**Product:** enclosed, belt-driven linear slide module, 80 mm body class

**Who and why**
- Builders of small assembly machines need a ready axis to shuttle a fixture.
- Dust and fingers must stay out of its workings.
- Volume: 500 a year.

**Performance**
- Stroke 400 mm; payload 12 kg, slide lying flat.
- 5 m/s² with full payload, continuously over two shifts; top speed 2 m/s.
- Repeatability 0.1 mm.
- An overrun at full payload on a normal 5 m/s² move must do no damage.

**Size and mass**
- Body 80 mm wide; length up to 800 mm.
- Tool face at most 105 mm above the machine bed.
- Overall width with servo up to 250 mm. One long side stands beside a neighbour: nothing there projects over 10 mm.
- Mass with servo up to 11 kg.

**Must fit**
- Customers' 400 W, 230 V servo: 60 mm frame, 133 mm long, 50 mm pilot, four M5 on a 70 mm circle, keyed shaft 14 x 30 mm with an M5 end thread, 1.27 N m rated, 3.8 N m peak, 3,000 rpm, rotor 0.67 kg cm².
- Machine bed: M6 screws in two rows 50 mm apart, at any pitch lengthwise.
- Tooling: eight M6, rows 58 mm apart, 49 and 67 mm each side of the middle.
- Controller: 24 V signals for both travel limits and home, through one M12 five-pin plug. A broken lead must read as a limit.

**Use and service**
- Dry, dusty hall, 10 to 40 °C; the body may run 10 K warmer.
- No cable may move with the table.
- The belt can be retensioned with the tooling in place.
- Body bonded to earth, to EN 60204-1.

**Cost and making**
- Works cost up to €700 without servo.
- The maker is a machining and assembly shop. Tooling for the whole product: €10,000 at most. One fitter builds a slide in half a shift.

# The design

**Thrust, speed and the servo**

1. **Continuous force.** Payload, carriage, belt, pulleys and the rotor's reflected inertia act like about 14.3 kg. At 5 m/s² that takes 72 N. With some 25 N for friction, the axis needs about 97 N all day.

2. **The belt loop sets the pulley.** The upper strand must pass over the guide block and the lower one under the rail. A 32-tooth S5M pulley puts the strands 50.9 mm apart and moves the carriage 160 mm a turn. A much smaller pulley would give more force, but its strands would no longer span the rail and guide.

3. **A 3:1 stage.** Driven directly, the servo gives 1.27 N m / 25.5 mm = 50 N, half of what is needed. A flat planetary 3:1 stage at 95% gives 142 N rated and 425 N peak. At 2 m/s the servo turns 750 x 3 = 2,250 rpm. The load at its shaft falls to 9.7 kg cm², 14 times the rotor; directly driven it would be nine times that.

**Fitting 400 mm of stroke into 800 mm**

4. **Servo across the body.** Laid lengthwise past the body's end, behind a right-angle gearbox, the 133 mm servo would bring the slide to at least 843 mm. It therefore sits on the side of the drive block, with the reducer sunk in the block under its flange. Sensors and plug share that side.

5. **One guide block.** The profile's length is 400 mm stroke, 7 mm spare at each end, a 48 mm saddle and two 24 mm buffers: 510 mm. End blocks, joint plates and covers add 200 mm. A second guide block would stretch the slide to at least 788 mm, just inside the limit, and add its own cost, so one size 20 block carries the table. For the overrun, that proves too few.

6. **Guide inside the body.** A guide on top of a 75 mm body would put the table at 75 + 30 + 17 = 122 mm. With the rail seat 24 mm above the foot, the tool face is at 95 mm.

**Body and end blocks**

7. **Extruded 6063-T6.** The profile weighs about 2.4 kg (estimate). The same section in steel would weigh 7 kg and break the mass limit. Extrusion also gives the belt channel, M6 T-slots, nut slots and screw ports without machining.

8. **One die for both end blocks.** Separate castings would need two tools. Here one section is sawn to 80 mm for the drive and 90 mm for the idler. This serves both the tooling limit and the works cost.

9. **Pulley units built at the bench.** Each pulley is shrunk on its shaft, the bearings are pressed on by their inner rings, and the unit slides whole through a 56 mm mouth. Mouth and deep bearing seat are bored in one set-up. The reducer closes one block and a bore cap the other. With 450 N pretension a pulley sees at most 2 x 450 + 425 = 1,325 N. The reducer's output shaft takes this, not the servo.

**Belt tension with the tooling on**

10. **Tension at the carriage.** A sliding idler would need long slots where the bearings want round seats. Instead, each belt end is clamped between a toothed plate and an adjuster. Two M4 screws draw the adjuster toward the saddle and two M3 set screws lock it. With an end cover off and the carriage at that end, a straight driver passes over the pulley to all four.

**Keeping dust out**

11. **Steel strip on magnets.** Bellows would stack up at both ends and cost length. A 0.15 mm strip lies on two magnetic strips, rises through the carriage over an acetal guide, and two rollers lay it down. Felt wipers sweep it.

12. **Slack for heat.** Over 693 mm and 40 K (10 to 50 °C) the aluminium outgrows the strip by 13 x 10⁻⁶ x 40 x 693 = 0.36 mm, or 0.43 mm if the strip stays 10 K cooler. The strip is clamped with 0.5 mm of slack.

**Overrun and sensing**

13. **Buffers.** A full-load move at 5 m/s² peaks at √(5 x 0.4) = 1.4 m/s, which is 14 J. A pair of polyurethane buffers, about 440 N/mm, takes that in 8 mm. The rail reaches 5 mm into each joint plate, so the guide block stays on it for 14 mm of give.

14. **Sensors on the body.** A flag on the table passes three slot sensors, so no cable moves. The limits trip at 201 mm from the middle, 1 mm beyond the stroke and 6 mm before the buffers. They conduct while clear, so a broken lead reads as a limit.

**Making**
- Profile: extruded, sawn; ends and rail seat milled in one clamping; anodised.
- End blocks: sawn from their extrusion, faced, bored, anodised.
- Joint plates, end covers, saddle, carriage plate, adjusters, toothed plates: milled 6061-T6. At 500 a year none repays a mould.
- Bore cap: seat and spigot turned in one chucking. Idler shaft: C45, turned and ground.
- Flag and sensor brackets: laser-cut and bent steel, zinc plated. Strip clamps: laser-cut stainless.
- Strip guide: milled acetal. Rollers: acetal rod. Wipers: die-cut felt.
- Bought: servo, reducer, rail and block, belt, pulleys, bearings, strip, magnets, buffers, sensors and junction.

**Cables**
- Servo leads rise from the motor. Sensor leads run along the body's side, two of them in its middle groove, to one M12 plug. An M4 earth screw sits on the drive block.

**Assembly and service**
1. Glue in the magnets, screw down the rail, and slide on guide block and saddle.
2. Dowel and screw on joint plates, buffers and end blocks.
3. Slide in the pulley units, the drive's with its reducer; screw down the reducer and the bore cap.
4. Thread, clamp, tension and lock the belt.
5. Fit the servo with its sun gear, then the end covers.
6. Fit the strip guide, lay the strip loose, screw on the table, then clamp the strip with its slack.
7. Enter the sensor brackets' nuts through the loading holes; fit junction and flag.

For service, the guide block is greased at mid-stroke through a plugged side hole, and the roller pins draw out by an M3 screw. The grease hole is on the clear side, so a close neighbour must make way; for its rollers the table comes off. Before release, grease hole and nipple must move to the servo's side.

**Check against the brief**
- Stroke 400 mm: met, 414 mm between buffers.
- 12 kg at 5 m/s², continuous: thrust met by calculation, 97 N against 142 N; life over two shifts to be tested.
- 2 m/s: met by the drive, but within this stroke it takes 10 m/s², about 168 N. That is above rated thrust, so for occasional moves only.
- Repeatability 0.1 mm: to be tested. The reducer's 8 arcmin alone is 0.06 mm.
- Overrun on a normal move: missed for a full payload whose centre is more than about 34 mm above the table, because it overloads the guide block. Below that, to be tested; 14 J in 8 mm by calculation. Before release the table needs a second guide block, set along the rail under a longer saddle, to take the tilting moment. The slide then grows to at least 788 mm, and its mass and the load on both blocks must be worked out anew. The model still has only one guide block, under the 48 mm saddle.
- Body 80 mm: met. Length: met as drawn, 710 mm of 800. Tool face: met, 95 mm of 105.
- Overall width: met, 216 mm of 250. Clear side: met, 3.3 mm of 10 at the grease plug, if the earth lead there is led flat along the body.
- Mass: met as drawn, about 9.4 kg of 11 (estimate).
- Servo, bed, tooling and plug interfaces: met, with a 50 mm pilot, four M5 on 70 mm and a bore for the 14 x 30 mm shaft; M6 T-slots 50 mm apart; eight M6 in rows 58 mm apart, 49 and 67 mm from the middle; one M12 five-pin plug. Broken lead: met, as the sensors conduct while clear.
- No moving cable: met. Retensioning with tooling on: met.
- Dust, fingers and heat: strip slack met by calculation; sealing and finger safety to be tested.
- Earthing: screw provided; continuity across the anodised joints to be tested. Anodising insulates, so their screw seats and threads must first be left bare, which isn't specified yet.
- Works cost and tooling: not costed; parts, bought units and dies are still to be priced against €700 and €10,000. The shared block die and absence of moulds serve them; the second guide block adds to the works cost.
- Half a shift: to be tested; the bench-built units serve it.

**Weak spots still open**
- An overrun at 2 m/s, braked by the drive from the limit sensor on, puts about 4.4 kN on the saddle. It can overload the single guide block if the payload's centre is more than about 16 mm above the table. After one, renew the buffers and check guide and saddle. The second guide block must be worked out for this case too.
- The strip rollers reach about 3,200 rpm at top speed on plain pins. Their wear is to be tested.

design.py (build123d, millimetres) builds the pieces and their assembly, and ends with product, the parts list, where each made piece names the folder of its shop programs. Its other words: bodies: what moves as one, the first standing still; joins: how the copies of a body hold; joints: a tree, each at 0 in the pose drawn; flexible: thin and springy; stops: copies that meet at the end of a range; couples: gears, screws, belts and cables; cables: drawn only; order: each copy with the way it comes from, and how far; show: about six seconds of the product at work; stands: false if it is held, hung or bolted down; mounted: what a wall, door or bench holds; bends: pressed aside as the other moves; carries: the load of its use; yearly: how many are made in a year; spec: the ratings, loads, sizes and flows of such a product; drives: what moves each axis; tools: tool points with their payload; unit: two parts of one bought reducer or screw. Part 1 of 2:

FILE: design.py
"""Enclosed belt-driven linear slide: 80 mm body, 400 mm stroke, 160 mm a pulley turn, 400 W servo on the side."""

import math

from build123d import *


# ---- Body: x runs from the drive end, the motor is on the -y side
WIDTH = 80
HEIGHT = 75
CROWN = 46  # level width of the top, under the strip
SHOULDER_DROP = 2.5
SHOULDER_R = 3
FOOT_R = 2
COVER_T = 5
DRIVE_L = 80
IDLER_L = 90
JOINT_T = 10
PROFILE_L = 510
PROFILE_START = COVER_T + DRIVE_L + JOINT_T
PROFILE_END = PROFILE_START + PROFILE_L
MIDDLE = PROFILE_START + PROFILE_L / 2
LENGTH = PROFILE_END + JOINT_T + IDLER_L + COVER_T
AXIS_Z = HEIGHT / 2
DRIVE_X = COVER_T + DRIVE_L / 2
IDLER_X = LENGTH - COVER_T - IDLER_L / 2
CARRIAGE_X = 300

# ---- Threads and screws
PITCH = {3: 0.5, 4: 0.7, 5: 0.8, 6: 1.0}
CLEAR = {3: 3.4, 4: 4.5, 5: 5.5}
SUNK_D = {3: 6.72, 4: 8.96}  # ISO 10642 heads
CBORE_D = 9.5  # for ISO 4762 M5
CBORE_DEPTH = 5.5
LEAD_IN = 0.5

# ---- Grooves in the sides
BOLT_SQUARE = 49.5  # servo flange, four holes on a 70 mm circle
LOW_Z = AXIS_Z - BOLT_SQUARE / 2
HIGH_Z = AXIS_Z + BOLT_SQUARE / 2
DUCT_Z = 47.5  # the middle groove carries the sensor leads
GROOVE_W = 3.3
GROOVE_DEPTH = 2.5
SLOT_LIP = 1.8  # T-slot for ISO 4032 M3 nuts
SLOT_ROOM = (3.4, 5.8)  # deep, high
SLOT_BEVEL = 0.9  # of the corners behind the nut
LOAD_HOLE = (7, 4.6)  # lets a nut into its slot: diameter, depth
KEEPER = [(0.4, 1.6), (1.85, 1.6), (1.85, 1.95), (2.4, 1.4)]  # half the strip that keeps the long sensor lead in its groove: deep, high
KEEPER_L = 315
KEEPER_X = 215

# ---- Inside of the profile
OPENING = 34  # under the strip
LIP_Z = 71
WALL_Y = (33, 36.5)  # inner faces behind the slots and the grease hole, and below them
BOSS_Y = 26.5  # screw port boss
BOSS_H = 9
DECK_Z = 21
RAIL_Z = 24
RAIL_PAD = 28
RAIL_LEDGE = 2.5  # shoulder that the rail lies against
CHANNEL_Z = (5, 16)  # floor and roof of the returning belt's way
CHANNEL = [(10, CHANNEL_Z[0]), (15, 11), (15, CHANNEL_Z[1])]  # half outline, clear of a belt that runs against either flange
PORT_D = 4.2  # extruded screw ports, tapped M5
PORT_SLIT = 2.4
PORT_Y = 30.5
PORT_Z = (17, 47)
PORT_THREAD = 14
FOOT_SLOT_Y = 25  # T-slots of series 8, for M6 nuts that roll or drop in from below
FOOT_SLOT = [(4.1, 0), (4.1, 4), (4.6, 4.5), (10, 4.5), (10, 8.4), (6.2, 12.2)]  # half outline: mouth 8.2, lip 4.5, chamber 20, 12.2 deep, with room for a 13.8 nut to swing
MAGNET = (3, 2)
MAGNET_Y = 20.3
MAGNET_PLAY = 0.1  # for the glue
DIE_R = 0.4  # corners of the extrusion dies
BED_R = 0.2  # their corners where a slot nut or a magnet beds
DOWEL_D = 4
DOWEL_TIGHT = 3.98  # reamed for a press fit
DOWEL_EASY = 4.02  # reamed for a slip fit
DOWEL_SLOT = 4.6  # the second dowel only clocks, so their spacing may stray
DOWEL_DRILL = 3.8
REAM_SHORT = 0.6
DOWEL_L = 24
DOWEL_DEPTH = 8
DOWELS = [(side * 22, PORT_Z[0]) for side in (-1, 1)]
PORTS = [(side * PORT_Y, z) for side in (-1, 1) for z in PORT_Z]

# ---- Ball rail, size 20
RAIL_L = 520  # reaches into the joint plates, so that the block stays on it while the buffers give
RAIL_W = 20
RAIL_H = 17.5
RAIL_WAIST = 14.6
RAIL_PITCH = 60
RAIL_SCREWS = 9
RAIL_SINK = 8.5
RAIL_HOLES = [(k - (RAIL_SCREWS - 1) / 2) * RAIL_PITCH for k in range(RAIL_SCREWS)]
GUIDE_H = 30  # from the rail's seat to the block's top
GUIDE_GAP = 4.6
GUIDE_W = 44
GUIDE_L = (50.5, 77.5)  # steel block, and over the end caps
GUIDE_HOLES = [(a * 18, b * 16) for a in (-1, 1) for b in (-1, 1)]
GUIDE_THREAD = 6
NIPPLE = (5, 1)  # flush funnel nipple in the side of an end cap
NIPPLE_X = sum(GUIDE_L) / 4
GREASE_D = 6  # tapped hole that the nipple faces at mid-stroke, shut by a screw
GREASE_Z = AXIS_Z  # in full wall, below the middle groove

# ---- Belt and pulleys, S5M to ISO 13050
BELT_PITCH = 5
BELT_W = 25
BELT_BACK = 1  # outside the cords
BELT_LAND = 0.48  # inside the cords
BELT_TOOTH = [(0.7, 1.75), (1.35, 0.85), (1.6, 0)]
PULLEY_GROOVE = (3.25, 1.77, 3.31, 0.55)  # wide, deep, radius of the flanks, radius of the tips
TEETH = 32
LEAD = TEETH * BELT_PITCH
PITCH_R = LEAD / (2 * math.pi)
TIP_R = PITCH_R - BELT_LAND
PULLEY_FACE = 27
PULLEY_L = 34  # over the hubs
HUB_D = 28.5  # hubs and shaft collars touch the bearings' inner rings only
FLANGE_D = 55
FLANGE_T = 1.5
FLANGE_FLARE = 0.6
KEY = (18, 8, 7)  # DIN 6885 A
KEY_Y = 7  # from the pulley's middle, clear of the hollow for the servo's shaft
KEY_SEAT = 4
KEY_WAY = 3.3

# ---- Pulley units. Each is put together on the bench and slides whole into its block; lengths run from the pulley's middle toward the bore's mouth.
BEARING = (25, 37, 7)  # 6805
SHAFT_D, SEAT_D, BEARING_W = BEARING
JOURNAL_D = SHAFT_D + 0.01  # k6
PULLEY_BORE = SHAFT_D - 0.02  # P7; at 120 C the hub has grown by 0.06 and slides on
SEAT_Y = PULLEY_L / 2 + BEARING_W
SHAFT_END = SEAT_Y + 0.5
COLLAR_W = 2  # of the idler shaft
GRIND_RELIEF = (24.4, 1.2)  # each side of the collar: diameter, width
PULLER_THREAD = (12, 6)  # M6 in idler shaft and bore cap, which draws them out
SHOULDER_D = 34  # touches the outer ring only
SHOULDER_RELIEF = 2
END_FLOAT = 0.4  # behind the deep bearing, for the tolerances of pulley, bearings and bore
MOUTH_D = 56  # H7, passes the pulley's flanges
MOUTH_PLAY = 0.02  # g6 on reducer and bore cap
UNIT_FLANGE = (60, 4, 4)  # of reducer and bore cap, sunk flush in the block: square, thick, corner
UNIT_PLAY = 0.2
UNIT_Y = WIDTH / 2 - UNIT_FLANGE[1]
UNIT_SCREWS = [(a * 26, b * 17) for a in (-1, 1) for b in (-1, 1)]  # M3
UNIT_THREAD = 7.5
CAP_Y = 18  # inner face of the bore cap
CAP_SEAT_Y = SEAT_Y + COLLAR_W

# ---- Planetary stage inside the drive block: ring fixed, sun on the servo's shaft, pulley on the carrier's shaft
MODULE = 0.6
SUN_TEETH = 40
PLANET_TEETH = 20
RING_TEETH = SUN_TEETH + 2 * PLANET_TEETH
RATIO = 1 + RING_TEETH / SUN_TEETH
EFFICIENCY = 0.95
GEAR_Y = (28, 35)
GEAR_PLAY = 0.1
OUTPUT_HUB = (35, 17.5, 24.5)  # runs in the reducer's one sealed bearing, a 6807: diameter, from, to
CARRIER = (44, 25)  # diameter, from
OUTPUT_HOLLOW = (22, 3.5)  # room of the servo's shaft, and of the mandrel that backs the output shaft on the press: diameter, floor
PINION_STEM = (21, 3)  # diameter that closes round the keyway, floor that is screwed to the end of the servo's shaft

# ---- End blocks, joint plates and covers
POCKET = (35, 64, 4)  # room of the pulley: wide, high, corner
POCKET_Z = 38.5  # a straight driver passes between belt and roof to the tension screws
TIE_HOLES = [(a * 25, AXIS_Z + b * 31.5) for a in (-1, 1) for b in (-1, 1)]  # long screws
TIE_D = 5.6
TIE_SINK = 8
CORNER_Y = 35
CORNERS = [(side * CORNER_Y, z) for side in (-1, 1) for z in (LOW_Z, HIGH_Z)]
CORNER_THREAD = 10.5
CORNER_RECESS = (10.5, 3)
RELIEF = 22  # length of the notch in the roof that passes saddle and tension screws while the buffers give
PILOT_DEPTH = 3.2
MOTOR_HOLE_CLEAR = 8  # plain length through the grooves
SIDE_THREAD = 8  # M5 under the plain length, in the idler block's two side holes
EARTH = (-30, 25)  # M4 on the drive block's far side, left bare for the earth lead's lug
EARTH_THREAD = 9
EARTH_WASHER = (4.1, 7.6, 0.9)  # DIN 127 B
BUFFER = (15, 24, 8)  # diameter, length, M4 stud
BUFFERS = [(side * 24, 62) for side in (-1, 1)]
GUIDE_WINDOW = (46, 23.5, 54)  # passes rail and guide block: wide, from, to
RETURN_WINDOW = (30, 10)
RETURN_Z = 12.5
CORNER_R = 3.5  # left by the end mill in windows and pockets

# ---- Carriage, in heights above the foot
SADDLE_Z = RAIL_Z + GUIDE_H
SADDLE = (48, 63)  # its ends strike the buffers
SADDLE_TOP = 69.5
SADDLE_LEDGE = 3  # shoulder for the guide block, as wide as high
NECK = (100, 32)
WING = (SADDLE[0], 66)
WING_Z = (76, 83)
SADDLE_GRIP = 7  # under the screw heads
ADJUSTER = (30, 28, 7.5)
ADJUSTER_R = 1
TAKE_UP = 3.5
ADJUSTER_X = SADDLE[0] / 2 + TAKE_UP + ADJUSTER[0] / 2
ADJUSTER_Z = round(AXIS_Z + PITCH_R + BELT_BACK, 2)
ADJUSTER_TOP = ADJUSTER_Z + ADJUSTER[2]
BELT_SCREWS = (-7.5, 7.5)  # along the adjuster
TENSION_Y = 6
TENSION_Z = ADJUSTER_Z + ADJUSTER[2] / 2
TENSION_THREAD = 12
LOCK_Y = 11  # two set screws push against the saddle and lock the two that pull
LOCK_THREAD = 9
LOCK_L = 12
TOOTHED_T = 5
TOOTHED_GROOVE = (3.3, 1.9, 1)  # for the S5M tooth, 3.25 x 1.9: wide, deep, corner
TOOTHED_BEVEL = 0.3  # spares the roots of the teeth
TOOTHED_Z = ADJUSTER_Z - BELT_BACK - BELT_LAND - TOOTHED_T
TOOTHED_AT = [(k + 0.5) * BELT_PITCH - ADJUSTER[0] / 2 for k in range(ADJUSTER[0] // BELT_PITCH)]
PLATE = (180, 72, 17)
PLATE_Z = 78
PLATE_CORNER = 1.5
PLATE_ROW = 29
PLATE_SINK = 6.5
PLATE_SCREWS = [(a * 18, b * PLATE_ROW) for a in (-1, 1) for b in (-1, 1)]
TOOL_HOLES = [(a * x, b * PLATE_ROW) for x in (49, 67) for a in (-1, 1) for b in (-1, 1)]  # M6
TOOL_THREAD = 10
TOOL_MOUTH = 7.5
WING_PLAY = 0.1
TUNNEL = (170, 46, 11)  # way of the strip through the plate
TRAVEL = PROFILE_L / 2 - BUFFER[1] - SADDLE[0] / 2  # each way from the middle to the buffers

# ---- Cover strip
STRIP_W = 44
STRIP_T = 0.15
STRIP_LIFT = 10  # by its guide
CREST = 10  # half the level length on the guide
ROLLER = (12, 45, 5.1)  # diameter, length, bore
ROLLER_X = 77
ROLLER_GAP = 0.5  # clears the tolerances of guide, carriage and seams; the magnets draw the strip the rest of the way
ROLLER_Z = HEIGHT + STRIP_T + ROLLER_GAP + ROLLER[0] / 2
PIN = (5, 60, 6)  # pull dowel: diameter, length, depth of its M3 thread
PIN_FIT = 0.02  # easy in the wall where it enters, tight in the other
PIN_DEPTH = 65  # it is pressed to the hole's floor
STRIP_FOOT = 89  # where the strip lies flat again
STRIP_R = ((STRIP_FOOT - CREST) ** 2 + STRIP_LIFT**2) / (4 * STRIP_LIFT)
STRIP_ARCH = 12  # its slack arches over the guide, so that the warm body doesn't pull it taut
ARCH_R = (STRIP_FOOT**2 + STRIP_ARCH**2) / (4 * STRIP_ARCH)
PAD = (WING[0], 30, 5)
PAD_Z = HEIGHT + STRIP_LIFT - PAD[2]
PAD_SCREW_Y = 9
PAD_SINK = 0.4  # the heads lie below the strip
PAD_THREAD = 7
WIPER = (4, STRIP_W, 3.5)  # squeezed by a fifth
WIPER_R = 0.5
WIPER_X = (PLATE[0] + TUNNEL[0]) / 4
CLAMP = (13, STRIP_W, 1.5)
SHEET_R = 1  # corners of laser-cut pieces
CLAMP_SCREW_X = 8.5  # clear of the seam between cover and block
CLAMP_SCREW_Y = 10.5

# ---- Flag and sensors
BEAM_Y = 50.5
FLAG_T = 1.5
FLAG_HEAD = (22, 10)
FLAG_Z = 87
FLAG_RECESS = (24, 1.5, 6.5)  # in the side of the carriage plate: level length, depth, radius of its ends
FLAG_Y = PLATE[1] / 2 - FLAG_RECESS[1]
FLAG_SCREW_X = 5.5
FLAG_THREAD = 6.5
FLAG_W = 14
FLAG_STEP_Z = 78.5
FLAG_TIP_Z = 60.5
BRACKET = (49, 18, 17.5)  # long, out from the body, high
BRACKET_T = 1.5
BRACKET_Z = 49
BRACKET_SCREW_X = 21
BRACKET_SLOT = 5.4
SHELF_Z = BRACKET_Z + BRACKET_T
SENSOR_BASE = (24, 13.5, 3.5)
SENSOR_FORK = (11, 16)
SENSOR_GAP = (5, 10)
SENSOR_SCREW_X = 9
SENSOR_OFFSET = 12
SENSOR_BOSS = (5, 4.5)  # lead outlet under the shelf
LEAD_HOLE = 7
LIMIT = 208  # beams of the limit sensors, from the middle
HOME = 49.5  # beam of the home sensor, from the lower limit
SENSORS = [(MIDDLE - LIMIT, 1), (MIDDLE - LIMIT + HOME, 1), (MIDDLE + LIMIT, -1)]  # beam, end of the bracket
BRACKETS = [x - end * SENSOR_OFFSET for x, end in SENSORS]
JUNCTION = (24, 12, 20)
JUNCTION_X = 108
JUNCTION_SCREW_X = 9
JUNCTION_GRIP = 7.5
BRACKET_LOAD_X = BRACKETS[0] + 20  # where a bracket's nuts enter the slot; the first two brackets cover the holes
JUNCTION_LOAD_X = JUNCTION_X + JUNCTION_SCREW_X
LOAD_HOLES = [(x + side * half, z) for x, half, z in ((BRACKET_LOAD_X, BRACKET_SCREW_X, HIGH_Z), (JUNCTION_LOAD_X, JUNCTION_SCREW_X, LOW_Z)) for side in (-1, 1)]
LEAD_D = 2.2

# ---- Servo, 60 mm frame
MOTOR = 60
MOTOR_FLANGE = 5
MOTOR_HOUSING = 102
MOTOR_COVER = 26
MOTOR_RELIEF = (11, 6)  # at the corners: depth, radius
PILOT = (50, 3)
MOTOR_SHAFT = (14, 30)
MOTOR_KEY = (20, 5, 5)  # DIN 6885 A
MOTOR_KEY_AT = 18  # in front of the flange's face
MOTOR_KEY_SEAT = 3
MOTOR_KEY_WAY = 2.3
MOTOR_TAP = 12  # M5 in the shaft's end
ROTOR = (38, 40)  # of the high-inertia type, 0.67 kg cm2
OUTLET = (27, 15, 16)
OUTLET_TOP = (20, 11)
OUTLET_AT = (71, 114)  # behind the flange's face
MOTOR_LEAD = (6.5, 22)
BOLTS = [(a * BOLT_SQUARE / 2, b * BOLT_SQUARE / 2) for a in (-1, 1) for b in (-1, 1)]
RATED_TORQUE = 1.27
PEAK_TORQUE = 3.8

UP = (Align.CENTER, Align.CENTER, Align.MIN)
DOWN = (Align.CENTER, Align.CENTER, Align.MAX)
X, Y, Z = Vector(1, 0, 0), Vector(0, 1, 0), Vector(0, 0, 1)


def facing(way, *points):
    """Places whose z points that way."""
    return [Plane(origin=point, z_dir=way).location for point in points]


def drilled(d, depth):
    Cylinder(d / 2, depth, align=DOWN, mode=Mode.SUBTRACT)


def tapped(d, depth):
    """A blind thread, with its core drilled three pitches deeper."""
    drilled(d, depth)
    drilled(d - PITCH[d], depth + 3 * PITCH[d])


def reamed(d, depth):
    """A blind pin hole, drilled a little deeper than the reamer goes."""
    drilled(d, depth)
    drilled(DOWEL_DRILL, depth + REAM_SHORT)


def countersunk(d, mouth):
    Cone(d / 2, mouth / 2, (mouth - d) / 2, align=DOWN, mode=Mode.SUBTRACT)


def bored(d, depth):
    """A seat with its lead-in."""
    drilled(d, depth)
    countersunk(d, d + 2 * LEAD_IN)


def half_section(points):
    """The outline (radius, z) of a round piece."""
    with BuildSketch(Plane.XZ) as section:
        with BuildLine():
            Polyline(*points, close=True)
        make_face()
    return section.sketch


def outline(points):
    with BuildSketch() as shape:
        with BuildLine():
            Polyline(*points, close=True)
        make_face()
    return shape.sketch


def sharp_corners(sketch):
    """The vertices at which two edges meet at an angle."""
    corners, tips = [], [(tuple(edge.position_at(end)), edge.tangent_at(end)) for edge in sketch.edges() for end in (0, 1)]
    for vertex in sketch.vertices():
        ways = [way for point, way in tips if math.dist(point, tuple(vertex)) < 1e-5]
        if abs(ways[0].dot(ways[1])) < 0.95:
            corners.append(vertex)
    return corners


# ---------------------------------------------------------------- body
def body_outline():
    """The outside that profile, blocks, joint plates and covers share, as (y, z)."""
    half = [(WIDTH / 2, 0), (WIDTH / 2, HEIGHT - SHOULDER_DROP), (CROWN / 2, HEIGHT)]
    sharp = outline(half + [(-y, z) for y, z in half[::-1]])
    with BuildSketch() as shape:
        add(sharp)
        fillet(shape.vertices().group_by(Axis.Y)[1], SHOULDER_R)
        fillet(shape.vertices().group_by(Axis.Y)[0], FOOT_R)
    return shape.sketch


def profile_section(stock=0):
    """The section as (y, z), with this much stock on the rail's seat and shoulder."""
    boss = PORT_Z[1]
    side = [(OPENING / 2, HEIGHT + 1), (OPENING / 2, LIP_Z), (WALL_Y[0], LIP_Z), (WALL_Y[0], boss + BOSS_H / 2), (BOSS_Y, boss + BOSS_H / 2),
            (BOSS_Y, boss - BOSS_H / 2), (WALL_Y[0], boss - BOSS_H / 2), (WALL_Y[0], GREASE_Z - GREASE_D), (WALL_Y[1], GREASE_Z - GREASE_D), (WALL_Y[1], DECK_Z), (RAIL_PAD / 2, DECK_Z)]
    seat = [(RAIL_PAD / 2, RAIL_Z + RAIL_LEDGE), (RAIL_W / 2 - stock, RAIL_Z + RAIL_LEDGE), (RAIL_W / 2 - stock, RAIL_Z + stock), (-RAIL_PAD / 2, RAIL_Z + stock)]
    cavity = outline(side + seat + [(-y, z) for y, z in side[::-1]])
    foot_slot, channel = (outline(half + [(-y, z) for y, z in half[::-1]]) for half in (FOOT_SLOT, CHANNEL))
    body = body_outline()
    with BuildSketch() as room:
        Rectangle(*SLOT_ROOM)
        chamfer(room.vertices().group_by(Axis.X)[0], SLOT_BEVEL)
    with BuildSketch() as section:
        add(body)
        add(cavity, mode=Mode.SUBTRACT)
        add(channel, mode=Mode.SUBTRACT)
        for way in (-1, 1):
            with Locations((way * FOOT_SLOT_Y, 0)):
                add(foot_slot, mode=Mode.SUBTRACT)
            with Locations(*[(way * WIDTH / 2, z) for z in (LOW_Z, DUCT_Z, HIGH_Z)]):
                Rectangle(2 * SLOT_LIP + 1, GROOVE_W, mode=Mode.SUBTRACT)
                with Locations((-way * (SLOT_LIP + SLOT_ROOM[0] / 2), 0)):
                    add(room.sketch, rotation=90 * (1 - way), mode=Mode.SUBTRACT)
            with Locations((way * MAGNET_Y, HEIGHT)):
                Rectangle(MAGNET[0] + 2 * MAGNET_PLAY, 2 * MAGNET[1], mode=Mode.SUBTRACT)
            with Locations((way * PORT_Y, DECK_Z)):
                Rectangle(PORT_SLIT, 2 * (DECK_Z - PORT_Z[0]), mode=Mode.SUBTRACT)
            with Locations((way * BOSS_Y, boss)):
                Rectangle(2 * (PORT_Y - BOSS_Y), PORT_SLIT, mode=Mode.SUBTRACT)
        with Locations(*PORTS):
            Circle(PORT_D / 2, mode=Mode.SUBTRACT)
        on_seat = lambda v: abs(v.Y - RAIL_Z - RAIL_LEDGE / 2) < RAIL_LEDGE and v.X < RAIL_PAD / 2 - 1
        in_magnet_groove = lambda v: abs(v.Y - HEIGHT + MAGNET[1]) < 0.01
        behind_lip = lambda v: abs(abs(v.X) - WIDTH / 2 + SLOT_LIP) < 0.01
        fillet([v for v in sharp_corners(section) if in_magnet_groove(v) or behind_lip(v)], BED_R)
        fillet([v for v in sharp_corners(section) if not on_seat(v)], DIE_R)
    return section.sketch


def make_profile():
    section = Plane.YZ * profile_section()
    with BuildPart() as profile:
        extrude(section, amount=PROFILE_L / 2, both=True)
        with Locations(*[(x, 0, RAIL_Z) for x in RAIL_HOLES]):
            drilled(5, RAIL_Z - CHANNEL_Z[1])
        with Locations(*facing(Y, (NIPPLE_X, WIDTH / 2, GREASE_Z))):
            drilled(GREASE_D, WIDTH / 2 - WALL_Y[0])
        with Locations(*facing(-Y, *[(x - MIDDLE, -WIDTH / 2, z) for x, z in LOAD_HOLES])):
            drilled(*LOAD_HOLE)
        for end in (-1, 1):
            with Locations(*facing(end * X, *[(end * PROFILE_L / 2, y, z) for y, z in PORTS])):
                drilled(5, PORT_THREAD)
            with Locations(*facing(end * X, *[(end * PROFILE_L / 2, y, z) for y, z in DOWELS])):
                drilled(DOWEL_TIGHT, DOWEL_DEPTH)
    return profile.part


def grooved_outline():
    """The body's outline with its three grooves a side."""
    body = body_outline()
    with BuildSketch() as shape:
        add(body)
        with Locations(*[(side * WIDTH / 2, z) for side in (-1, 1) for z in (LOW_Z, DUCT_Z, HIGH_Z)]):
            SlotOverall(2 * GROOVE_DEPTH, GROOVE_W, mode=Mode.SUBTRACT)
    return shape.sketch


def block_section():
    """The extrusion of both end blocks, as (y, z). Its upper and lower grooves lead into screw ports."""
    grooved = grooved_outline()
    with BuildSketch() as section:
        add(grooved)
        with Locations((0, POCKET_Z)):
            RectangleRounded(*POCKET, mode=Mode.SUBTRACT)
        with Locations(*TIE_HOLES):
            Circle(TIE_D / 2, mode=Mode.SUBTRACT)
        with Locations(*CORNERS):
            Circle(PORT_D / 2, mode=Mode.SUBTRACT)
        with Locations(*[(math.copysign(WIDTH / 2, y), z) for y, z in CORNERS]):
            Rectangle(WIDTH - 2 * CORNER_Y, PORT_SLIT, mode=Mode.SUBTRACT)
        fillet(sharp_corners(section), DIE_R)
    return section.sketch


def dowel_slot():
    with BuildSketch(Plane.YZ) as slot:
        with Locations(DOWELS[1]):
            SlotOverall(DOWEL_SLOT, DOWEL_EASY)
    return slot.sketch


def end_block(length):
    """What both blocks share. The profile lies toward +x, and the pulley unit goes in from -y."""
    section = Plane.YZ * block_section()
    inner, outer = length / 2, -length / 2
    slot = Pos(inner, 0, 0) * dowel_slot()
    with BuildPart() as block:
        extrude(section, amount=length / 2, both=True)
        with Locations(*facing(-X, *[(outer, y, z) for y, z in TIE_HOLES])):
            drilled(CBORE_D, TIE_SINK)
        with Locations(*facing(-X, *[(outer, y, z) for y, z in CORNERS])):
            drilled(5, CORNER_THREAD)
        with Locations(*facing(X, (inner, *DOWELS[0]))):
            reamed(DOWEL_EASY, DOWEL_DEPTH)
        extrude(slot, amount=-DOWEL_DEPTH, mode=Mode.SUBTRACT)
        with Locations((inner - RELIEF / 2, 0, HEIGHT)):
            Box(RELIEF, OPENING, HEIGHT - AXIS_Z, align=DOWN, mode=Mode.SUBTRACT)
        with Locations(*[(outer + CLAMP_SCREW_X - COVER_T, side * CLAMP_SCREW_Y, HEIGHT) for side in (-1, 1)]):
            drilled(3, HEIGHT - AXIS_Z)
        with BuildSketch(Plane.XZ.offset(UNIT_Y)):
            with Locations((0, AXIS_Z)):
                RectangleRounded(UNIT_FLANGE[0] + 2 * UNIT_PLAY, UNIT_FLANGE[0] + 2 * UNIT_PLAY, CORNER_R)
        extrude(amount=UNIT_FLANGE[1], mode=Mode.SUBTRACT)
        with Locations(*facing(-Y, (0, -UNIT_Y, AXIS_Z))):  # the mouth and the deep seat of the 6805 lie in one line, both H7
            bored(MOUTH_D, UNIT_Y)
        with Locations(*facing(-Y, (0, POCKET[0] / 2, AXIS_Z))):
            bored(SEAT_D, SEAT_Y + END_FLOAT - POCKET[0] / 2)
            drilled(SHOULDER_D, SEAT_Y + SHOULDER_RELIEF - POCKET[0] / 2)
        with Locations(*facing(-Y, *[(x, -UNIT_Y, AXIS_Z + z) for x, z in UNIT_SCREWS])):
            tapped(3, UNIT_THREAD)
    return block.part


def make_drive_block():
    shared = end_block(DRIVE_L)
    with BuildPart() as block:
        add(shared)
        with Locations(*facing(-Y, *[(x, -WIDTH / 2, AXIS_Z + z) for x, z in BOLTS])):  # for a 60 mm servo: four M5 on 70
            drilled(CLEAR[5], MOTOR_HOLE_CLEAR)
            drilled(5, WIDTH / 2)
        with Locations(*facing(Y, (EARTH[0], WIDTH / 2, EARTH[1]))):
            tapped(4, EARTH_THREAD)
    return block.part


def make_idler_block():
    shared = end_block(IDLER_L)
    with BuildPart() as block:
        add(shared)
        with Locations(*facing(Y, *[(x, WIDTH / 2, AXIS_Z + z) for x, z in BOLTS[:2]])):  # in the upper and lower groove, for accessories
            drilled(CLEAR[5], MOTOR_HOLE_CLEAR)
            tapped(5, MOTOR_HOLE_CLEAR + SIDE_THREAD)
    return block.part


def joint_window():
    """The opening that passes rail, guide block and belt adjuster, as (y, z)."""
    wide, low, high = GUIDE_WINDOW
    with BuildSketch() as window:
        with Locations((0, (low + high) / 2)):
            RectangleRounded(wide, high - low, CORNER_R)
            Rectangle(OPENING, HEIGHT - low, align=(Align.CENTER, Align.MIN))
    return window.sketch


def make_joint_plate():
    """Screwed to the profile, which lies toward +x; the end block is screwed to it."""
    shape, window, slot = Plane.YZ * grooved_outline(), Plane.YZ * joint_window(), dowel_slot()
    with BuildPart() as plate:
        extrude(shape, amount=JOINT_T)
        extrude(window, amount=JOINT_T, mode=Mode.SUBTRACT)
        with BuildSketch(Plane.YZ):
            with Locations((0, RETURN_Z)):
                RectangleRounded(*RETURN_WINDOW, CORNER_R)
        extrude(amount=JOINT_T, mode=Mode.SUBTRACT)
        with Locations(*facing(-X, *[(0, y, z) for y, z in PORTS])):
            drilled(CLEAR[5], JOINT_T)
            drilled(CBORE_D, CBORE_DEPTH)
        with Locations(*facing(-X, *[(0, y, z) for y, z in TIE_HOLES])):
            drilled(5, JOINT_T)
        with Locations(*facing(-X, *[(0, y, z) for y, z in BUFFERS])):
            drilled(4, JOINT_T)
        with Locations(*facing(-X, (0, *DOWELS[0]))):
            drilled(DOWEL_EASY, JOINT_T)
        extrude(slot, amount=JOINT_T, mode=Mode.SUBTRACT)
    return plate.part


def make_end_cover():
    """Its outer face is at x = 0. The corner screws lie in recesses that open to the sides."""
    shape = Plane.YZ * body_outline()
    with BuildPart() as cover:
        extrude(shape, amount=COVER_T)
        with Locations(*facing(-X, *[(0, y, z) for y, z in CORNERS])):
            drilled(CLEAR[5], COVER_T)
        for size, depth in ((GROOVE_W, COVER_T), CORNER_RECESS):
            with BuildSketch(Plane.YZ):
                with Locations(*[(math.copysign(WIDTH / 2, y), z) for y, z in CORNERS]):
                    SlotCenterToCenter(WIDTH - 2 * CORNER_Y, size)
            extrude(amount=depth, mode=Mode.SUBTRACT)
    return cover.part


# ---------------------------------------------------------------- pulley units: along z from the pulley's middle toward the mouth of the block's bore
def unit_body(start):
    """What reducer and bore cap share: a spigot from start, and a square flange with four countersunk screws."""
    square, thick, corner = UNIT_FLANGE
    with BuildPart() as body:
        with Locations((0, 0, start)):
            Cylinder((MOUTH_D - MOUTH_PLAY) / 2, UNIT_Y - start, align=UP)
        chamfer(body.faces().sort_by(Axis.Z)[0].edges(), LEAD_IN)
        with BuildSketch(Plane.XY.offset(UNIT_Y)):
            RectangleRounded(square, square, corner)
        extrude(amount=thick)
        with Locations(*[(x, y, WIDTH / 2) for x, y in UNIT_SCREWS]):
            drilled(CLEAR[3], thick)
            countersunk(CLEAR[3], SUNK_D[3])
    return body.part


def make_bore_cap():
    """Shuts the idler block and carries the near 6805."""
    body = unit_body(CAP_Y)
    with BuildPart() as cap:
        add(body)
        with Locations(*facing(-Z, (0, 0, CAP_Y))):
            bored(SEAT_D, CAP_SEAT_Y - CAP_Y)  # H7
            drilled(SHOULDER_D, CAP_SEAT_Y + SHOULDER_RELIEF - CAP_Y)
        with Locations((0, 0, WIDTH / 2)):
            tapped(6, PULLER_THREAD[1])
    return cap.part


def make_idler_shaft():
    """Pulley and deep bearing go up to one side of its collar, the near bearing up to the other."""
    r, collar, end = JOURNAL_D / 2, PULLEY_L / 2, SHAFT_END + COLLAR_W
    neck, wide = GRIND_RELIEF[0] / 2, GRIND_RELIEF[1]
    section = half_section([
        (0, -SHAFT_END), (r - LEAD_IN, -SHAFT_END), (r, LEAD_IN - SHAFT_END), (r, collar - wide), (neck, collar - wide), (neck, collar), (HUB_D / 2, collar),
        (HUB_D / 2, collar + COLLAR_W), (neck, collar + COLLAR_W), (neck, collar + COLLAR_W + wide), (r, collar + COLLAR_W + wide), (r, end - LEAD_IN), (r - LEAD_IN, end), (0, end)])
    with BuildPart() as shaft:
        revolve(section, Axis.Z)
        with Locations((0, 0, end)):
            tapped(6, PULLER_THREAD[0])
            countersunk(6, 6 + LEAD_IN)
    return shaft.part


def pulley_teeth():
    """The toothed section. Each groove lies between two arcs whose centres are on the pitch line."""
    wide, deep, flank, tip = PULLEY_GROOVE
    with BuildSketch() as groove:
        with Locations((PITCH_R, wide / 2)):
            Circle(flank)
        with Locations((PITCH_R, -wide / 2)):
            Circle(flank, mode=Mode.INTERSECT)
        Circle(TIP_R - deep, mode=Mode.SUBTRACT)
    with BuildSketch() as teeth:
        Circle(TIP_R)
        with PolarLocations(0, TEETH):
            add(groove.sketch, mode=Mode.SUBTRACT)
        fillet([v for v in teeth.vertices() if math.hypot(v.X, v.Y) > TIP_R - tip], tip)
    return teeth.sketch


def make_pulley():
    """Bought with its flared flanges and its bore finished."""
    face, end, bore = PULLEY_FACE / 2, PULLEY_L / 2, PULLEY_BORE / 2
    teeth = pulley_teeth()
    side = half_section([(bore, face), (PITCH_R, face), (FLANGE_D / 2, face + FLANGE_FLARE), (FLANGE_D / 2, face + FLANGE_FLARE + FLANGE_T), (PITCH_R, face + FLANGE_T),
                         (HUB_D / 2, face + FLANGE_T), (HUB_D / 2, end), (bore + LEAD_IN, end), (bore, end - LEAD_IN)])
    with BuildPart() as pulley:
        revolve(side, Axis.Z)
        mirror(about=Plane.XY)
        extrude(teeth, amount=face, both=True)
        Hole(bore)
        Box(SHAFT_D / 2 + KEY_WAY, KEY[1], PULLEY_L, align=(Align.MIN, Align.CENTER, Align.CENTER), mode=Mode.SUBTRACT)  # DIN 6885
    return pulley.part


# The reducer is bought. Its gears are drawn to their pitch circles, and its planets as one with the carrier
def make_reducer_housing():
    """The ring gear, with the output bearing in its nose and the face for a 60 mm servo: pilot 50 H7, four holes on 70."""
    hub, start, end = OUTPUT_HUB
    body = unit_body(start)
    with BuildPart() as housing:
        add(body)
        Hole((hub + GEAR_PLAY) / 2)
        with Locations((0, 0, WIDTH / 2)):
            drilled(MODULE * RING_TEETH, WIDTH / 2 - end)
            bored(PILOT[0], PILOT_DEPTH)
            with Locations(*BOLTS):
                drilled(CLEAR[5], UNIT_FLANGE[1])
    return housing.part


def make_reducer_output():
    """The carrier with its three planets, and the keyed shaft that takes the pulley and the outboard bearing."""
    r, (hub, start, _), (hollow, floor) = JOURNAL_D / 2, OUTPUT_HUB, OUTPUT_HOLLOW
    section = half_section([
        (0, -SHAFT_END), (r - LEAD_IN, -SHAFT_END), (r, LEAD_IN - SHAFT_END), (r, PULLEY_L / 2), (HUB_D / 2, PULLEY_L / 2), (HUB_D / 2, start), (hub / 2, start),
        (hub / 2, CARRIER[1]), (CARRIER[0] / 2, CARRIER[1]), (CARRIER[0] / 2, GEAR_Y[0] - LEAD_IN), (hollow / 2, GEAR_Y[0] - LEAD_IN), (hollow / 2, floor), (0, floor)])
    with BuildPart() as output:
        revolve(section, Axis.Z)
        with BuildSketch(Plane.XY.offset(GEAR_Y[1])):
            with PolarLocations(MODULE * (SUN_TEETH + PLANET_TEETH) / 2, 3):
                Circle((MODULE * PLANET_TEETH - GEAR_PLAY) / 2)
        extrude(amount=GEAR_Y[0] - LEAD_IN - GEAR_Y[1])
        with BuildSketch(Plane.YZ.offset(SHAFT_D / 2 - KEY_SEAT)):  # DIN 6885
            with Locations((0, -KEY_Y)):
                SlotOverall(KEY[0], KEY[1], rotation=90)
        extrude(amount=KEY[2], mode=Mode.SUBTRACT)
    return output.part


def make_reducer_pinion():
    """The sun. The servo's shaft alone carries it, so that the mesh takes up the servo's run-out."""
    (stem, floor), bore, tip, sun = PINION_STEM, MOTOR_SHAFT[0] / 2, WIDTH / 2 - MOTOR_SHAFT[1], MODULE * SUN_TEETH / 2
    section = half_section([
        (CLEAR[5] / 2, tip - floor), (stem / 2 - LEAD_IN, tip - floor), (stem / 2, tip - floor + LEAD_IN), (stem / 2, GEAR_Y[0]), (sun - LEAD_IN, GEAR_Y[0]), (sun, GEAR_Y[0] + LEAD_IN),
        (sun, GEAR_Y[1]), (bore + LEAD_IN, GEAR_Y[1]), (bore, GEAR_Y[1] - LEAD_IN), (bore, tip), (CLEAR[5] / 2, tip)])
    with BuildPart() as pinion:
        revolve(section, Axis.Z)
        with Locations((0, 0, tip)):
            Box(bore + MOTOR_KEY_WAY, MOTOR_KEY[1], MOTOR_SHAFT[1], align=(Align.MIN, Align.CENTER, Align.MIN), mode=Mode.SUBTRACT)  # DIN 6885
    return pinion.part


# ---------------------------------------------------------------- carriage
def make_saddle():
    """Its seat on the guide block is at z = 0. The belt adjusters lie under the ends of its neck."""
    base, roof, under, top = (z - SADDLE_Z for z in (SADDLE_TOP, ADJUSTER_TOP, *WING_Z))
    with BuildPart() as saddle:
        Box(*SADDLE, base, align=UP)
        with Locations((0, (GUIDE_W + SADDLE_LEDGE) / 2, 0)):
            Box(SADDLE[0], SADDLE_LEDGE, SADDLE_LEDGE, align=DOWN)
        Box(SADDLE[0], NECK[1], roof, align=UP)
        with Locations((0, 0, roof)):
            Box(*NECK, under - roof, align=UP)
        with BuildSketch(Plane.XY.offset(under)):
            RectangleRounded(*WING, CORNER_R + LEAD_IN)
        extrude(amount=top - under)
        with Locations((0, 0, PAD_Z - SADDLE_Z)):
            Box(NECK[0], PAD[1] + 2 * WING_PLAY, PAD[2], align=UP, mode=Mode.SUBTRACT)
            with Locations(*[(0, side * PAD_SCREW_Y) for side in (-1, 1)]):
                tapped(3, PAD_THREAD)
        with Locations(*[(x, y, top) for x, y in GUIDE_HOLES]):
            drilled(CLEAR[5], top)
            drilled(CBORE_D, top - SADDLE_GRIP)
        with Locations(*[(x, y, top) for x, y in PLATE_SCREWS]):
            drilled(5, top - under)
        for end in (-1, 1):
            with Locations(*facing(end * X, *[(end * SADDLE[0] / 2, side * TENSION_Y, TENSION_Z - SADDLE_Z) for side in (-1, 1)])):
                tapped(4, TENSION_THREAD)
    return saddle.part


def make_belt_adjuster():
    """The saddle lies toward -x. Its tension and lock screws are all turned from +x, through the end block with its cover off."""
    length, width, thick = ADJUSTER
    with BuildPart() as adjuster:
        with BuildSketch():
            RectangleRounded(length, width, ADJUSTER_R)
        extrude(amount=thick)
        with Locations(*[(x, 0, thick) for x in BELT_SCREWS]):
            drilled(4, thick)
        with Locations(*facing(X, *[(length / 2, side * TENSION_Y, thick / 2) for side in (-1, 1)])):
            drilled(CLEAR[4], length)
        with Locations(*facing(X, *[(length / 2, side * LOCK_Y, thick / 2) for side in (-1, 1)])):
            drilled(CLEAR[3], length - LOCK_THREAD)
            drilled(3, length)
    return adjuster.part


def make_toothed_plate():
    """Its grooves take six teeth of the S5M belt."""
    with BuildPart() as plate:
        with BuildSketch():
            RectangleRounded(*ADJUSTER[:2], ADJUSTER_R)
        extrude(amount=TOOTHED_T)
        with BuildSketch(Plane.XZ):
            with Locations(*[(x, TOOTHED_T) for x in TOOTHED_AT]):
                RectangleRounded(TOOTHED_GROOVE[0], 2 * TOOTHED_GROOVE[1], TOOTHED_GROOVE[2])
                Trapezoid(TOOTHED_GROOVE[0] + 2 * TOOTHED_BEVEL, TOOTHED_BEVEL, 45, rotation=180, align=(Align.CENTER, Align.MIN))
        extrude(amount=ADJUSTER[1], both=True, mode=Mode.SUBTRACT)
        with Locations(*facing(-Z, *[(x, 0, 0) for x in BELT_SCREWS])):
            drilled(CLEAR[4], TOOTHED_T)
            countersunk(CLEAR[4], SUNK_D[4])
    return plate.part


def plate_outline():
    with BuildSketch() as shape:
        Rectangle(*PLATE[:2])
        chamfer(shape.vertices(), PLATE_CORNER)
        with Locations((0, -FLAG_Y - FLAG_RECESS[2])):
            SlotCenterToCenter(FLAG_RECESS[0], 2 * FLAG_RECESS[2], mode=Mode.SUBTRACT)
    return shape.sketch


def make_carriage_plate():
    shape = plate_outline()
    with BuildPart() as plate:
        extrude(shape, amount=PLATE[2])
        with BuildSketch():
            RectangleRounded(*TUNNEL[:2], CORNER_R)
        extrude(amount=TUNNEL[2], mode=Mode.SUBTRACT)
        with BuildSketch():  # the saddle's wings are the pilot
            RectangleRounded(WING[0] + 2 * WING_PLAY, WING[1] + 2 * WING_PLAY, CORNER_R)
        extrude(amount=WING_Z[1] - PLATE_Z, mode=Mode.SUBTRACT)
        with Locations(*[(x, y, PLATE[2]) for x, y in PLATE_SCREWS]):
            drilled(CLEAR[5], PLATE[2])
            drilled(CBORE_D, PLATE_SINK)
        with Locations(*[(x, y, PLATE[2]) for x, y in TOOL_HOLES]):
            tapped(6, TOOL_THREAD)
            countersunk(6, TOOL_MOUTH)
        with Locations(*facing(-Y, *[(side * FLAG_SCREW_X, -FLAG_Y, FLAG_Z - PLATE_Z) for side in (-1, 1)])):
            tapped(3, FLAG_THREAD)
        with Locations(*facing(Y, *[(end * ROLLER_X, PLATE[1] / 2, ROLLER_Z - PLATE_Z) for end in (-1, 1)])):
            bored(PIN[0] + PIN_FIT, PLATE[1] / 2)
            drilled(PIN[0] - PIN_FIT, PIN_DEPTH)
    return plate.part


def make_strip_guide():
    """Crowned to the curve in which the strip rises."""
    end = PAD[2] - STRIP_R + math.sqrt(STRIP_R**2 - (PAD[0] / 2 - CREST) ** 2)
    with BuildPart() as guide:
        with BuildSketch(Plane.XZ):
            with BuildLine():
                Polyline((-PAD[0] / 2, end), (-PAD[0] / 2, 0), (PAD[0] / 2, 0), (PAD[0] / 2, end))
                Line((-CREST, PAD[2]), (CREST, PAD[2]))
                for way in (-1, 1):
                    TangentArc((way * CREST, PAD[2]), (way * PAD[0] / 2, end), tangent=(way, 0))
            make_face()
        extrude(amount=PAD[1] / 2, both=True)
        with Locations(*[(0, side * PAD_SCREW_Y, PAD[2]) for side in (-1, 1)]):
            drilled(CLEAR[3], PAD[2])
            countersunk(CLEAR[3], SUNK_D[3] + 2 * PAD_SINK)
    return guide.part


def make_strip_roller():
    with BuildPart() as roller:
        Cylinder(ROLLER[0] / 2, ROLLER[1])
        chamfer(roller.edges().filter_by(GeomType.CIRCLE), LEAD_IN)
        Hole(ROLLER[2] / 2)
    return roller.part


def make_wiper():
    with BuildPart() as wiper:
        with BuildSketch():
            RectangleRounded(*WIPER[:2], WIPER_R)
        extrude(amount=WIPER[2])
    return wiper.part


# ---------------------------------------------------------------- sheet metal
def make_strip_clamp():
    """The slide's end is at x = 0."""
    with BuildPart() as clamp:
        with BuildSketch():
            RectangleRounded(*CLAMP[:2], SHEET_R, align=(Align.MIN, Align.CENTER))
            with Locations(*[(CLAMP_SCREW_X, side * CLAMP_SCREW_Y) for side in (-1, 1)]):
                Circle(CLEAR[3] / 2, mode=Mode.SUBTRACT)
        extrude(amount=CLAMP[2])
    return clamp.part


def bent(points, inner, outer, t):
    """The edge of a bent sheet as (y, z); inner and outer list the corners that bends round."""
    sharp = outline(points)
    with BuildSketch(Plane.YZ) as edge:
        add(sharp)
        for corners, radius in ((inner, t), (outer, 2 * t)):
            fillet([v for v in edge.vertices() if any(math.dist((v.X, v.Y), points[k]) < 1e-4 for k in corners)], radius)
    return edge.sketch


def make_flag():
    """Its origin lies in the carriage plate's recess, between the screws."""
    t, out = FLAG_T, FLAG_Y - BEAM_Y
    step, tip = FLAG_STEP_Z - FLAG_Z, FLAG_TIP_Z - FLAG_Z
    edge = bent([(0, 0), (0, step), (out + t / 2, step), (out + t / 2, tip), (out - t / 2, tip), (out - t / 2, step + t), (-t, step + t), (-t, 0)], (2, 6), (1, 5), t)
    with BuildPart() as flag:
        extrude(edge, amount=FLAG_W / 2, both=True)
        with BuildSketch(Plane.XZ):
            RectangleRounded(*FLAG_HEAD, SHEET_R)
        extrude(amount=t)
        with Locations(*facing(Y, *[(side * FLAG_SCREW_X, 0, 0) for side in (-1, 1)])):
            drilled(CLEAR[3], t)
    return flag.part


def shelf_holes():
    """Places for a sensor at either end of the bracket: the slots of its screws, and the holes for its lead."""
    slots = [end * SENSOR_OFFSET + side * SENSOR_SCREW_X for end in (-1, 1) for side in (-1, 1)]
    return slots, [end * SENSOR_OFFSET for end in (-1, 1)]


def make_sensor_bracket():
    """Its origin lies on the body's side, level with the shelf's underside."""
    t, (length, out, high) = BRACKET_T, BRACKET
    edge = bent([(0, high), (0, 0), (-out, 0), (-out, t), (-t, t), (-t, high)], (4,), (1,), t)
    slots, leads = shelf_holes()
    with BuildPart() as bracket:
        extrude(edge, amount=length / 2, both=True)
        with Locations(*facing(Y, *[(side * BRACKET_SCREW_X, 0, HIGH_Z - BRACKET_Z) for side in (-1, 1)])):
            drilled(CLEAR[3], t)
        with BuildSketch():
            with Locations(*[(x, WIDTH / 2 - BEAM_Y) for x in slots]):
                SlotOverall(BRACKET_SLOT, CLEAR[3], rotation=90)
            with Locations(*[(x, WIDTH / 2 - BEAM_Y) for x in leads]):
                Circle(LEAD_HOLE / 2)
        extrude(amount=t, mode=Mode.SUBTRACT)
    return bracket.part


# ---------------------------------------------------------------- bought units
def rail_section(play):
    w, n, h = RAIL_W / 2 + play, RAIL_WAIST / 2 + play, RAIL_H
    half = [(w, -play), (w, h * 0.45), (n, h * 0.58), (n, h * 0.68), (w, h * 0.8), (w, h * 0.95 + play), (w - h * 0.05, h + play)]
    return Plane.YZ * outline(half + [(-y, z) for y, z in half[::-1]])


def make_rail():
    section = rail_section(0)
    with BuildPart() as rail:
        extrude(section, amount=RAIL_L / 2, both=True)
        with Locations(*[(x, 0, RAIL_H) for x in RAIL_HOLES]):
            drilled(6, RAIL_H)
            drilled(CBORE_D, RAIL_SINK)
    return rail.part


def make_guide_block():
    way = rail_section(0.05)
    with BuildPart() as block:
        with Locations((0, 0, GUIDE_GAP)):
            Box(GUIDE_L[0], GUIDE_W, GUIDE_H - GUIDE_GAP, align=UP)
            chamfer(block.edges().filter_by(Axis.X).group_by(Axis.Z)[-1], 0.6)
            Box(GUIDE_L[1], GUIDE_W - 1.4, GUIDE_H - GUIDE_GAP - 1.3, align=UP)  # end caps with their seals
        extrude(way, amount=GUIDE_L[1], both=True, mode=Mode.SUBTRACT)
        with Locations(*[(x, y, GUIDE_H) for x, y in GUIDE_HOLES]):
            drilled(5, GUIDE_THREAD)
        with Locations(*facing(Y, (NIPPLE_X, GUIDE_W / 2 - 0.7, GREASE_Z - RAIL_Z))):
            Cylinder(NIPPLE[0] / 2, NIPPLE[1], align=UP)
    return block.part


def make_belt():
    """Laid round both pulleys, the drive pulley at the origin, with its ends in the carriage. Its screw holes are punched when it is cut."""
    span, turn = IDLER_X - DRIVE_X, LEAD / 2
    near, far = (CARRIAGE_X - DRIVE_X + end * (ADJUSTER_X - ADJUSTER[0] / 2) for end in (-1, 1))
    loop = 2 * (span + turn)

    def at(s, h):
        """s along the cords from the top of the drive pulley, h outside them."""
        s, r = s % loop, PITCH_R + h
        if s <= span:
            return s, r
        if s <= span + turn:
            return span + r * math.sin((s - span) / PITCH_R), r * math.cos((s - span) / PITCH_R)
        if s <= loop - turn:
            return loop - turn - s, -r
        return r * math.sin((s - loop) / PITCH_R), r * math.cos((s - loop) / PITCH_R)

    tooth = [(-u, depth) for u, depth in BELT_TOOTH[::-1]] + BELT_TOOTH
    teeth = range(math.ceil(far / BELT_PITCH), math.ceil((loop + near) / BELT_PITCH))
    inside = [at(k * BELT_PITCH + u, -BELT_LAND - depth) for k in teeth for u, depth in tooth]
    r = PITCH_R + BELT_BACK
    toothed = Wire.make_polygon([(span, r), (far, r), (far, TIP_R), *inside, (near, TIP_R), (near, r), (0, r)], close=False)
    back = [Edge.make_three_point_arc((0, r), (-r, 0), (0, -r)), Edge.make_line((0, -r), (span, -r)), Edge.make_three_point_arc((span, -r), (span + r, 0), (span, r))]
    side = Plane.XZ.offset(-BELT_W / 2) * Face(Wire([*toothed.edges(), *back]))
    with BuildPart() as belt:
        extrude(side, amount=BELT_W, dir=-Y, clean=False)
        with Locations(*[(CARRIAGE_X - DRIVE_X + end * ADJUSTER_X + x, 0, r) for end in (-1, 1) for x in BELT_SCREWS]):
            drilled(CLEAR[4], BELT_PITCH)
    return belt.part


def make_cover_strip():
    """From the drive end, arched through the carriage. Its screw holes are punched when it is cut."""
    with BuildPart() as strip:
        with BuildSketch(Plane.XZ):
            with BuildLine():
                for z, grow in ((0, 0), (STRIP_T, STRIP_T)):
                    slope = math.asin(STRIP_FOOT / 2 / ARCH_R)
                    for way, end in ((-1, 0), (1, LENGTH)):
                        bend = (CARRIAGE_X + way * (STRIP_FOOT / 2 + grow * math.sin(slope)), STRIP_ARCH / 2 + grow * math.cos(slope))
                        TangentArc((CARRIAGE_X, STRIP_ARCH + z), bend, tangent=(way, 0))
                        TangentArc((CARRIAGE_X + way * STRIP_FOOT, z), bend, tangent=(-way, 0))
                        Line((CARRIAGE_X + way * STRIP_FOOT, z), (end, z))
                for end in (0, LENGTH):
                    Line((end, 0), (end, STRIP_T))
            make_face()
        extrude(amount=STRIP_W / 2, both=True)
        with Locations(*[(x, side * CLAMP_SCREW_Y, STRIP_T) for x in (CLAMP_SCREW_X, LENGTH - CLAMP_SCREW_X) for side in (-1, 1)]):
            drilled(CLEAR[3], STRIP_T)
    return strip.part


def make_magnetic_strip():
    with BuildPart() as magnet:
        Box(PROFILE_L - 2, *MAGNET, align=DOWN)
    return magnet.part


def make_lead_keeper():
    section = Plane.YZ * outline(KEEPER + [(y, -z) for y, z in KEEPER[::-1]])
    with BuildPart() as keeper:
        extrude(section, amount=KEEPER_L, dir=X)
    return keeper.part


def make_inner_ring():
    with BuildPart() as ring:
        Cylinder(14.4, BEARING_W, align=UP)
        Hole(SHAFT_D / 2)
    return ring.part

def make_outer_ring():
    """With its seals."""
    with BuildPart() as ring:
        Cylinder(SEAT_D / 2, BEARING_W, align=UP)
        chamfer(ring.edges().filter_by(GeomType.CIRCLE), 0.3)
        Hole(16.6)
        with Locations((0, 0, BEARING_W / 2)):
            Cylinder(16.6, BEARING_W - 0.6)
        Hole(14.47)
    return ring.part


def make_key(length, width, height):
    with BuildPart() as key:
        with BuildSketch():
            SlotOverall(length, width)
        extrude(amount=height)
        chamfer(key.faces().sort_by(Axis.Z)[0].edges() + key.faces().sort_by(Axis.Z)[-1].edges(), 0.3)
    return key.part


def make_roller_pin():
    """Its thread, at z = 0, draws it out when a roller is changed."""
    d, length, thread = PIN
    with BuildPart() as pin:
        Cylinder(d / 2, length, align=DOWN)
        chamfer(pin.edges().filter_by(GeomType.CIRCLE), LEAD_IN)
        tapped(3, thread)
    return pin.part


def make_buffer():
    d, length, stud = BUFFER
    with BuildPart() as buffer:
        Cylinder(d / 2, length, align=UP)
        fillet(buffer.edges().sort_by(Axis.Z)[-1], 1.5)
        Cylinder(2, stud, align=DOWN)
    return buffer.part


def make_sensor():
    with BuildPart() as sensor:
        with BuildSketch():
            RectangleRounded(*SENSOR_BASE[:2], 3)
        extrude(amount=SENSOR_BASE[2])
        Box(SENSOR_FORK[0], SENSOR_BASE[1], SENSOR_FORK[1], align=UP)
        with Locations((0, 0, SENSOR_FORK[1])):
            Box(SENSOR_FORK[0], *SENSOR_GAP, align=DOWN, mode=Mode.SUBTRACT)
        chamfer(sensor.edges().filter_by(Axis.X).group_by(Axis.Z)[-1], 0.6)
        Cylinder(SENSOR_BOSS[0] / 2, SENSOR_BOSS[1], align=DOWN)
        with Locations(*[(side * SENSOR_SCREW_X, 0, SENSOR_BASE[2]) for side in (-1, 1)]):
            drilled(3.2, SENSOR_BASE[2])
    return sensor.part


def make_junction():
    """Three sensor leads enter at the top. Its M12 plug, A-coded, points along +z."""
    length, deep, high = JUNCTION
    with BuildPart() as junction:
        with BuildSketch():
            RectangleRounded(length, high, 2)
        extrude(amount=deep)
        with Locations(*[(side * JUNCTION_SCREW_X, 0, deep) for side in (-1, 1)]):
            drilled(CLEAR[3], deep)
            Box(7, 6.2, deep - JUNCTION_GRIP, align=DOWN, mode=Mode.SUBTRACT)
        with BuildSketch(Plane.XY.offset(deep)):
            Circle(6)
            Circle(4.2, mode=Mode.SUBTRACT)
            with Locations((0, 4.2)):
                Circle(0.7)
        extrude(amount=11)
        with Locations((0, 0, deep)):
            with Locations((0, 0), *[(a * 1.945, b * 1.945) for a in (-1, 1) for b in (-1, 1)]):
                Cylinder(0.5, 7, align=UP)
    return junction.part


# The servo's parts lie along +z from the flange's face, with the outlets toward +y.
def motor_section():
    depth, radius = MOTOR_RELIEF
    with BuildSketch() as section:
        Rectangle(MOTOR, MOTOR)
        with GridLocations(MOTOR + 2 * depth, MOTOR + 2 * depth, 2, 2):
            RectangleRounded(4 * depth, 4 * depth, radius, mode=Mode.SUBTRACT)
    return section.sketch


def make_servo_flange():
    with BuildPart() as flange:
        with BuildSketch():
            RectangleRounded(MOTOR, MOTOR, 3)
            with Locations(*BOLTS):
                Circle(CLEAR[5] / 2, mode=Mode.SUBTRACT)
        extrude(amount=MOTOR_FLANGE)
        Cylinder(PILOT[0] / 2 - 0.01, PILOT[1], align=DOWN)
        chamfer(flange.faces().sort_by(Axis.Z)[0].edges(), LEAD_IN)
        Hole(MOTOR_SHAFT[0] / 2 + 0.05)
    return flange.part


def make_servo_stator():
    section = Plane.XY.offset(MOTOR_FLANGE) * motor_section()
    with BuildPart() as stator:
        extrude(section, amount=MOTOR_HOUSING)
        Hole(MOTOR_SHAFT[0] / 2 + 0.05)
        with Locations((0, 0, MOTOR_FLANGE + MOTOR_HOUSING / 2)):
            Cylinder(ROTOR[0] / 2 + 0.5, ROTOR[1] + 0.2, mode=Mode.SUBTRACT)
    return stator.part


def make_servo_encoder():
    section = Plane.XY.offset(MOTOR_FLANGE + MOTOR_HOUSING) * motor_section()
    with BuildPart() as encoder:
        extrude(section, amount=MOTOR_COVER)
        with Locations((0, 0, MOTOR_FLANGE + MOTOR_HOUSING)):
            Cylinder(MOTOR_SHAFT[0] / 2 + 0.5, MOTOR_COVER / 2 + 1, align=UP, mode=Mode.SUBTRACT)
    return encoder.part


def make_servo_rotor():
    with BuildPart() as rotor:
        with Locations((0, 0, -MOTOR_SHAFT[1])):
            Cylinder(MOTOR_SHAFT[0] / 2, MOTOR_SHAFT[1] + MOTOR_FLANGE + MOTOR_HOUSING + MOTOR_COVER / 2, align=UP)
        chamfer(rotor.faces().sort_by(Axis.Z)[0].edges(), LEAD_IN)
        with Locations((0, 0, MOTOR_FLANGE + MOTOR_HOUSING / 2)):
            Cylinder(ROTOR[0] / 2, ROTOR[1])
        with BuildSketch(Plane.YZ.offset(MOTOR_SHAFT[0] / 2 - MOTOR_KEY_SEAT)):  # DIN 6885
            with Locations((0, -MOTOR_KEY_AT)):
                SlotOverall(MOTOR_KEY[0], MOTOR_KEY[1], rotation=90)
        extrude(amount=MOTOR_KEY[2], mode=Mode.SUBTRACT)
        with Locations(*facing(-Z, (0, 0, -MOTOR_SHAFT[1]))):
            tapped(5, MOTOR_TAP)
    return rotor.part


def make_servo_outlet():
    with BuildPart() as outlet:
        with BuildSketch():
            RectangleRounded(*OUTLET[:2], 2)
        with BuildSketch(Plane.XY.offset(OUTLET[2])):
            RectangleRounded(*OUTLET_TOP, 2)
        loft()
    return outlet.part


# ---------------------------------------------------------------- standard parts
def hex_socket(top, across, depth):
    with BuildSketch(Plane.XY.offset(top - depth)) as socket:
        RegularPolygon(across / 2, 6, major_radius=False)
    return socket.sketch


def shank(d, length):
    return [(0, -length), (0.38 * d, -length), (d / 2, 0.12 * d - length)]


def make_cap_screw(d, length):
    """ISO 4762."""
    r, across = {3: (2.75, 2.5), 4: (3.5, 3), 5: (4.25, 4)}[d]
    section = half_section([*shank(d, length), (d / 2, 0), (r, 0), (r, 0.9 * d), (r - 0.1 * d, d), (0, d)])
    socket = hex_socket(d, across, 0.55 * d)
    with BuildPart() as screw:
        revolve(section, Axis.Z)
        extrude(socket, amount=d, mode=Mode.SUBTRACT)
    return screw.part


def make_button_screw(d, length):
    """ISO 7380."""
    r, high, across = {3: (2.85, 1.65, 2), 4: (3.8, 2.2, 2.5), 5: (4.75, 2.75, 3), 6: (5.25, 3.3, 4)}[d]
    socket = hex_socket(high, across, 0.6 * high)
    with BuildPart() as screw:
        with BuildSketch(Plane.XZ):
            with BuildLine():
                Polyline((0.4 * r, high), (0, high), *shank(d, length), (d / 2, 0), (r, 0), (r, 0.15 * high))
                RadiusArc((r, 0.15 * high), (0.4 * r, high), -1.3 * r)
            make_face()
        revolve(axis=Axis.Z)
        extrude(socket, amount=d, mode=Mode.SUBTRACT)
    return screw.part


def make_sunk_screw(d, length):
    """ISO 10642."""
    r = SUNK_D[d] / 2
    section = half_section([*shank(d, length), (d / 2, d / 2 - r), (r, 0), (0, 0)])
    socket = hex_socket(0, {3: 2, 4: 2.5}[d], 0.44 * d)
    with BuildPart() as screw:
        revolve(section, Axis.Z)
        extrude(socket, amount=d, mode=Mode.SUBTRACT)
    return screw.part


def make_set_screw(d, length):
    """ISO 4026."""
    section, socket = half_section([*shank(d, length), (d / 2, 0), (0, 0)]), hex_socket(0, d / 2, 0.58 * d)
    with BuildPart() as screw:
        revolve(section, Axis.Z)
        extrude(socket, amount=d, mode=Mode.SUBTRACT)
    return screw.part


def make_nut():
    """ISO 4032 M3."""
    with BuildPart() as nut:
        with BuildSketch():
            RegularPolygon(2.75, 6, major_radius=False)
            Circle(1.5, mode=Mode.SUBTRACT)
        extrude(amount=2.4)
    return nut.part


def make_spring_washer():
    """DIN 127 B, pressed flat."""
    bore, d, thick = EARTH_WASHER
    with BuildPart() as washer:
        with BuildSketch():
            Circle(d / 2)
            Circle(bore / 2, mode=Mode.SUBTRACT)
            Rectangle(0.5, d, align=(Align.CENTER, Align.MIN), mode=Mode.SUBTRACT)
        extrude(amount=thick)
    return washer.part


def make_dowel(length):
    """ISO 2338."""
    with BuildPart() as dowel:
        Cylinder(DOWEL_D / 2, length, align=UP)
        chamfer(dowel.edges().filter_by(GeomType.CIRCLE), 0.4)
    return dowel.part


if __name__ == "__main__":
    SIDES = (-1, 1)
    ACROSS = Rot(90, 0, 0)  # lays a piece's z along -y
    ends = [Pos(0, 0, 0), Pos(LENGTH, 0, 0) * Rot(0, 0, 180)]
    blocks = [Pos(DRIVE_X, 0, 0), Pos(IDLER_X, 0, 0) * Rot(0, 0, 180)]
    joints = [Pos(PROFILE_START - JOINT_T, 0, 0), Pos(PROFILE_END + JOINT_T, 0, 0) * Rot(0, 0, 180)]
    shafts = [block * Pos(0, 0, AXIS_Z) * ACROSS for block in blocks]
    servo = Pos(DRIVE_X, -WIDTH / 2, AXIS_Z) * ACROSS
    bearings = [shafts[0] * Pos(0, 0, -SEAT_Y), shafts[1] * Pos(0, 0, -SEAT_Y), shafts[1] * Pos(0, 0, CAP_SEAT_Y - BEARING_W)]
    earth = facing(Y, (DRIVE_X + EARTH[0], WIDTH / 2, EARTH[1]))[0]
    carriage = Pos(CARRIAGE_X, 0, 0)
    adjusters = [carriage * Rot(0, 0, turn) * Pos(ADJUSTER_X, 0, 0) for turn in (180, 0)]
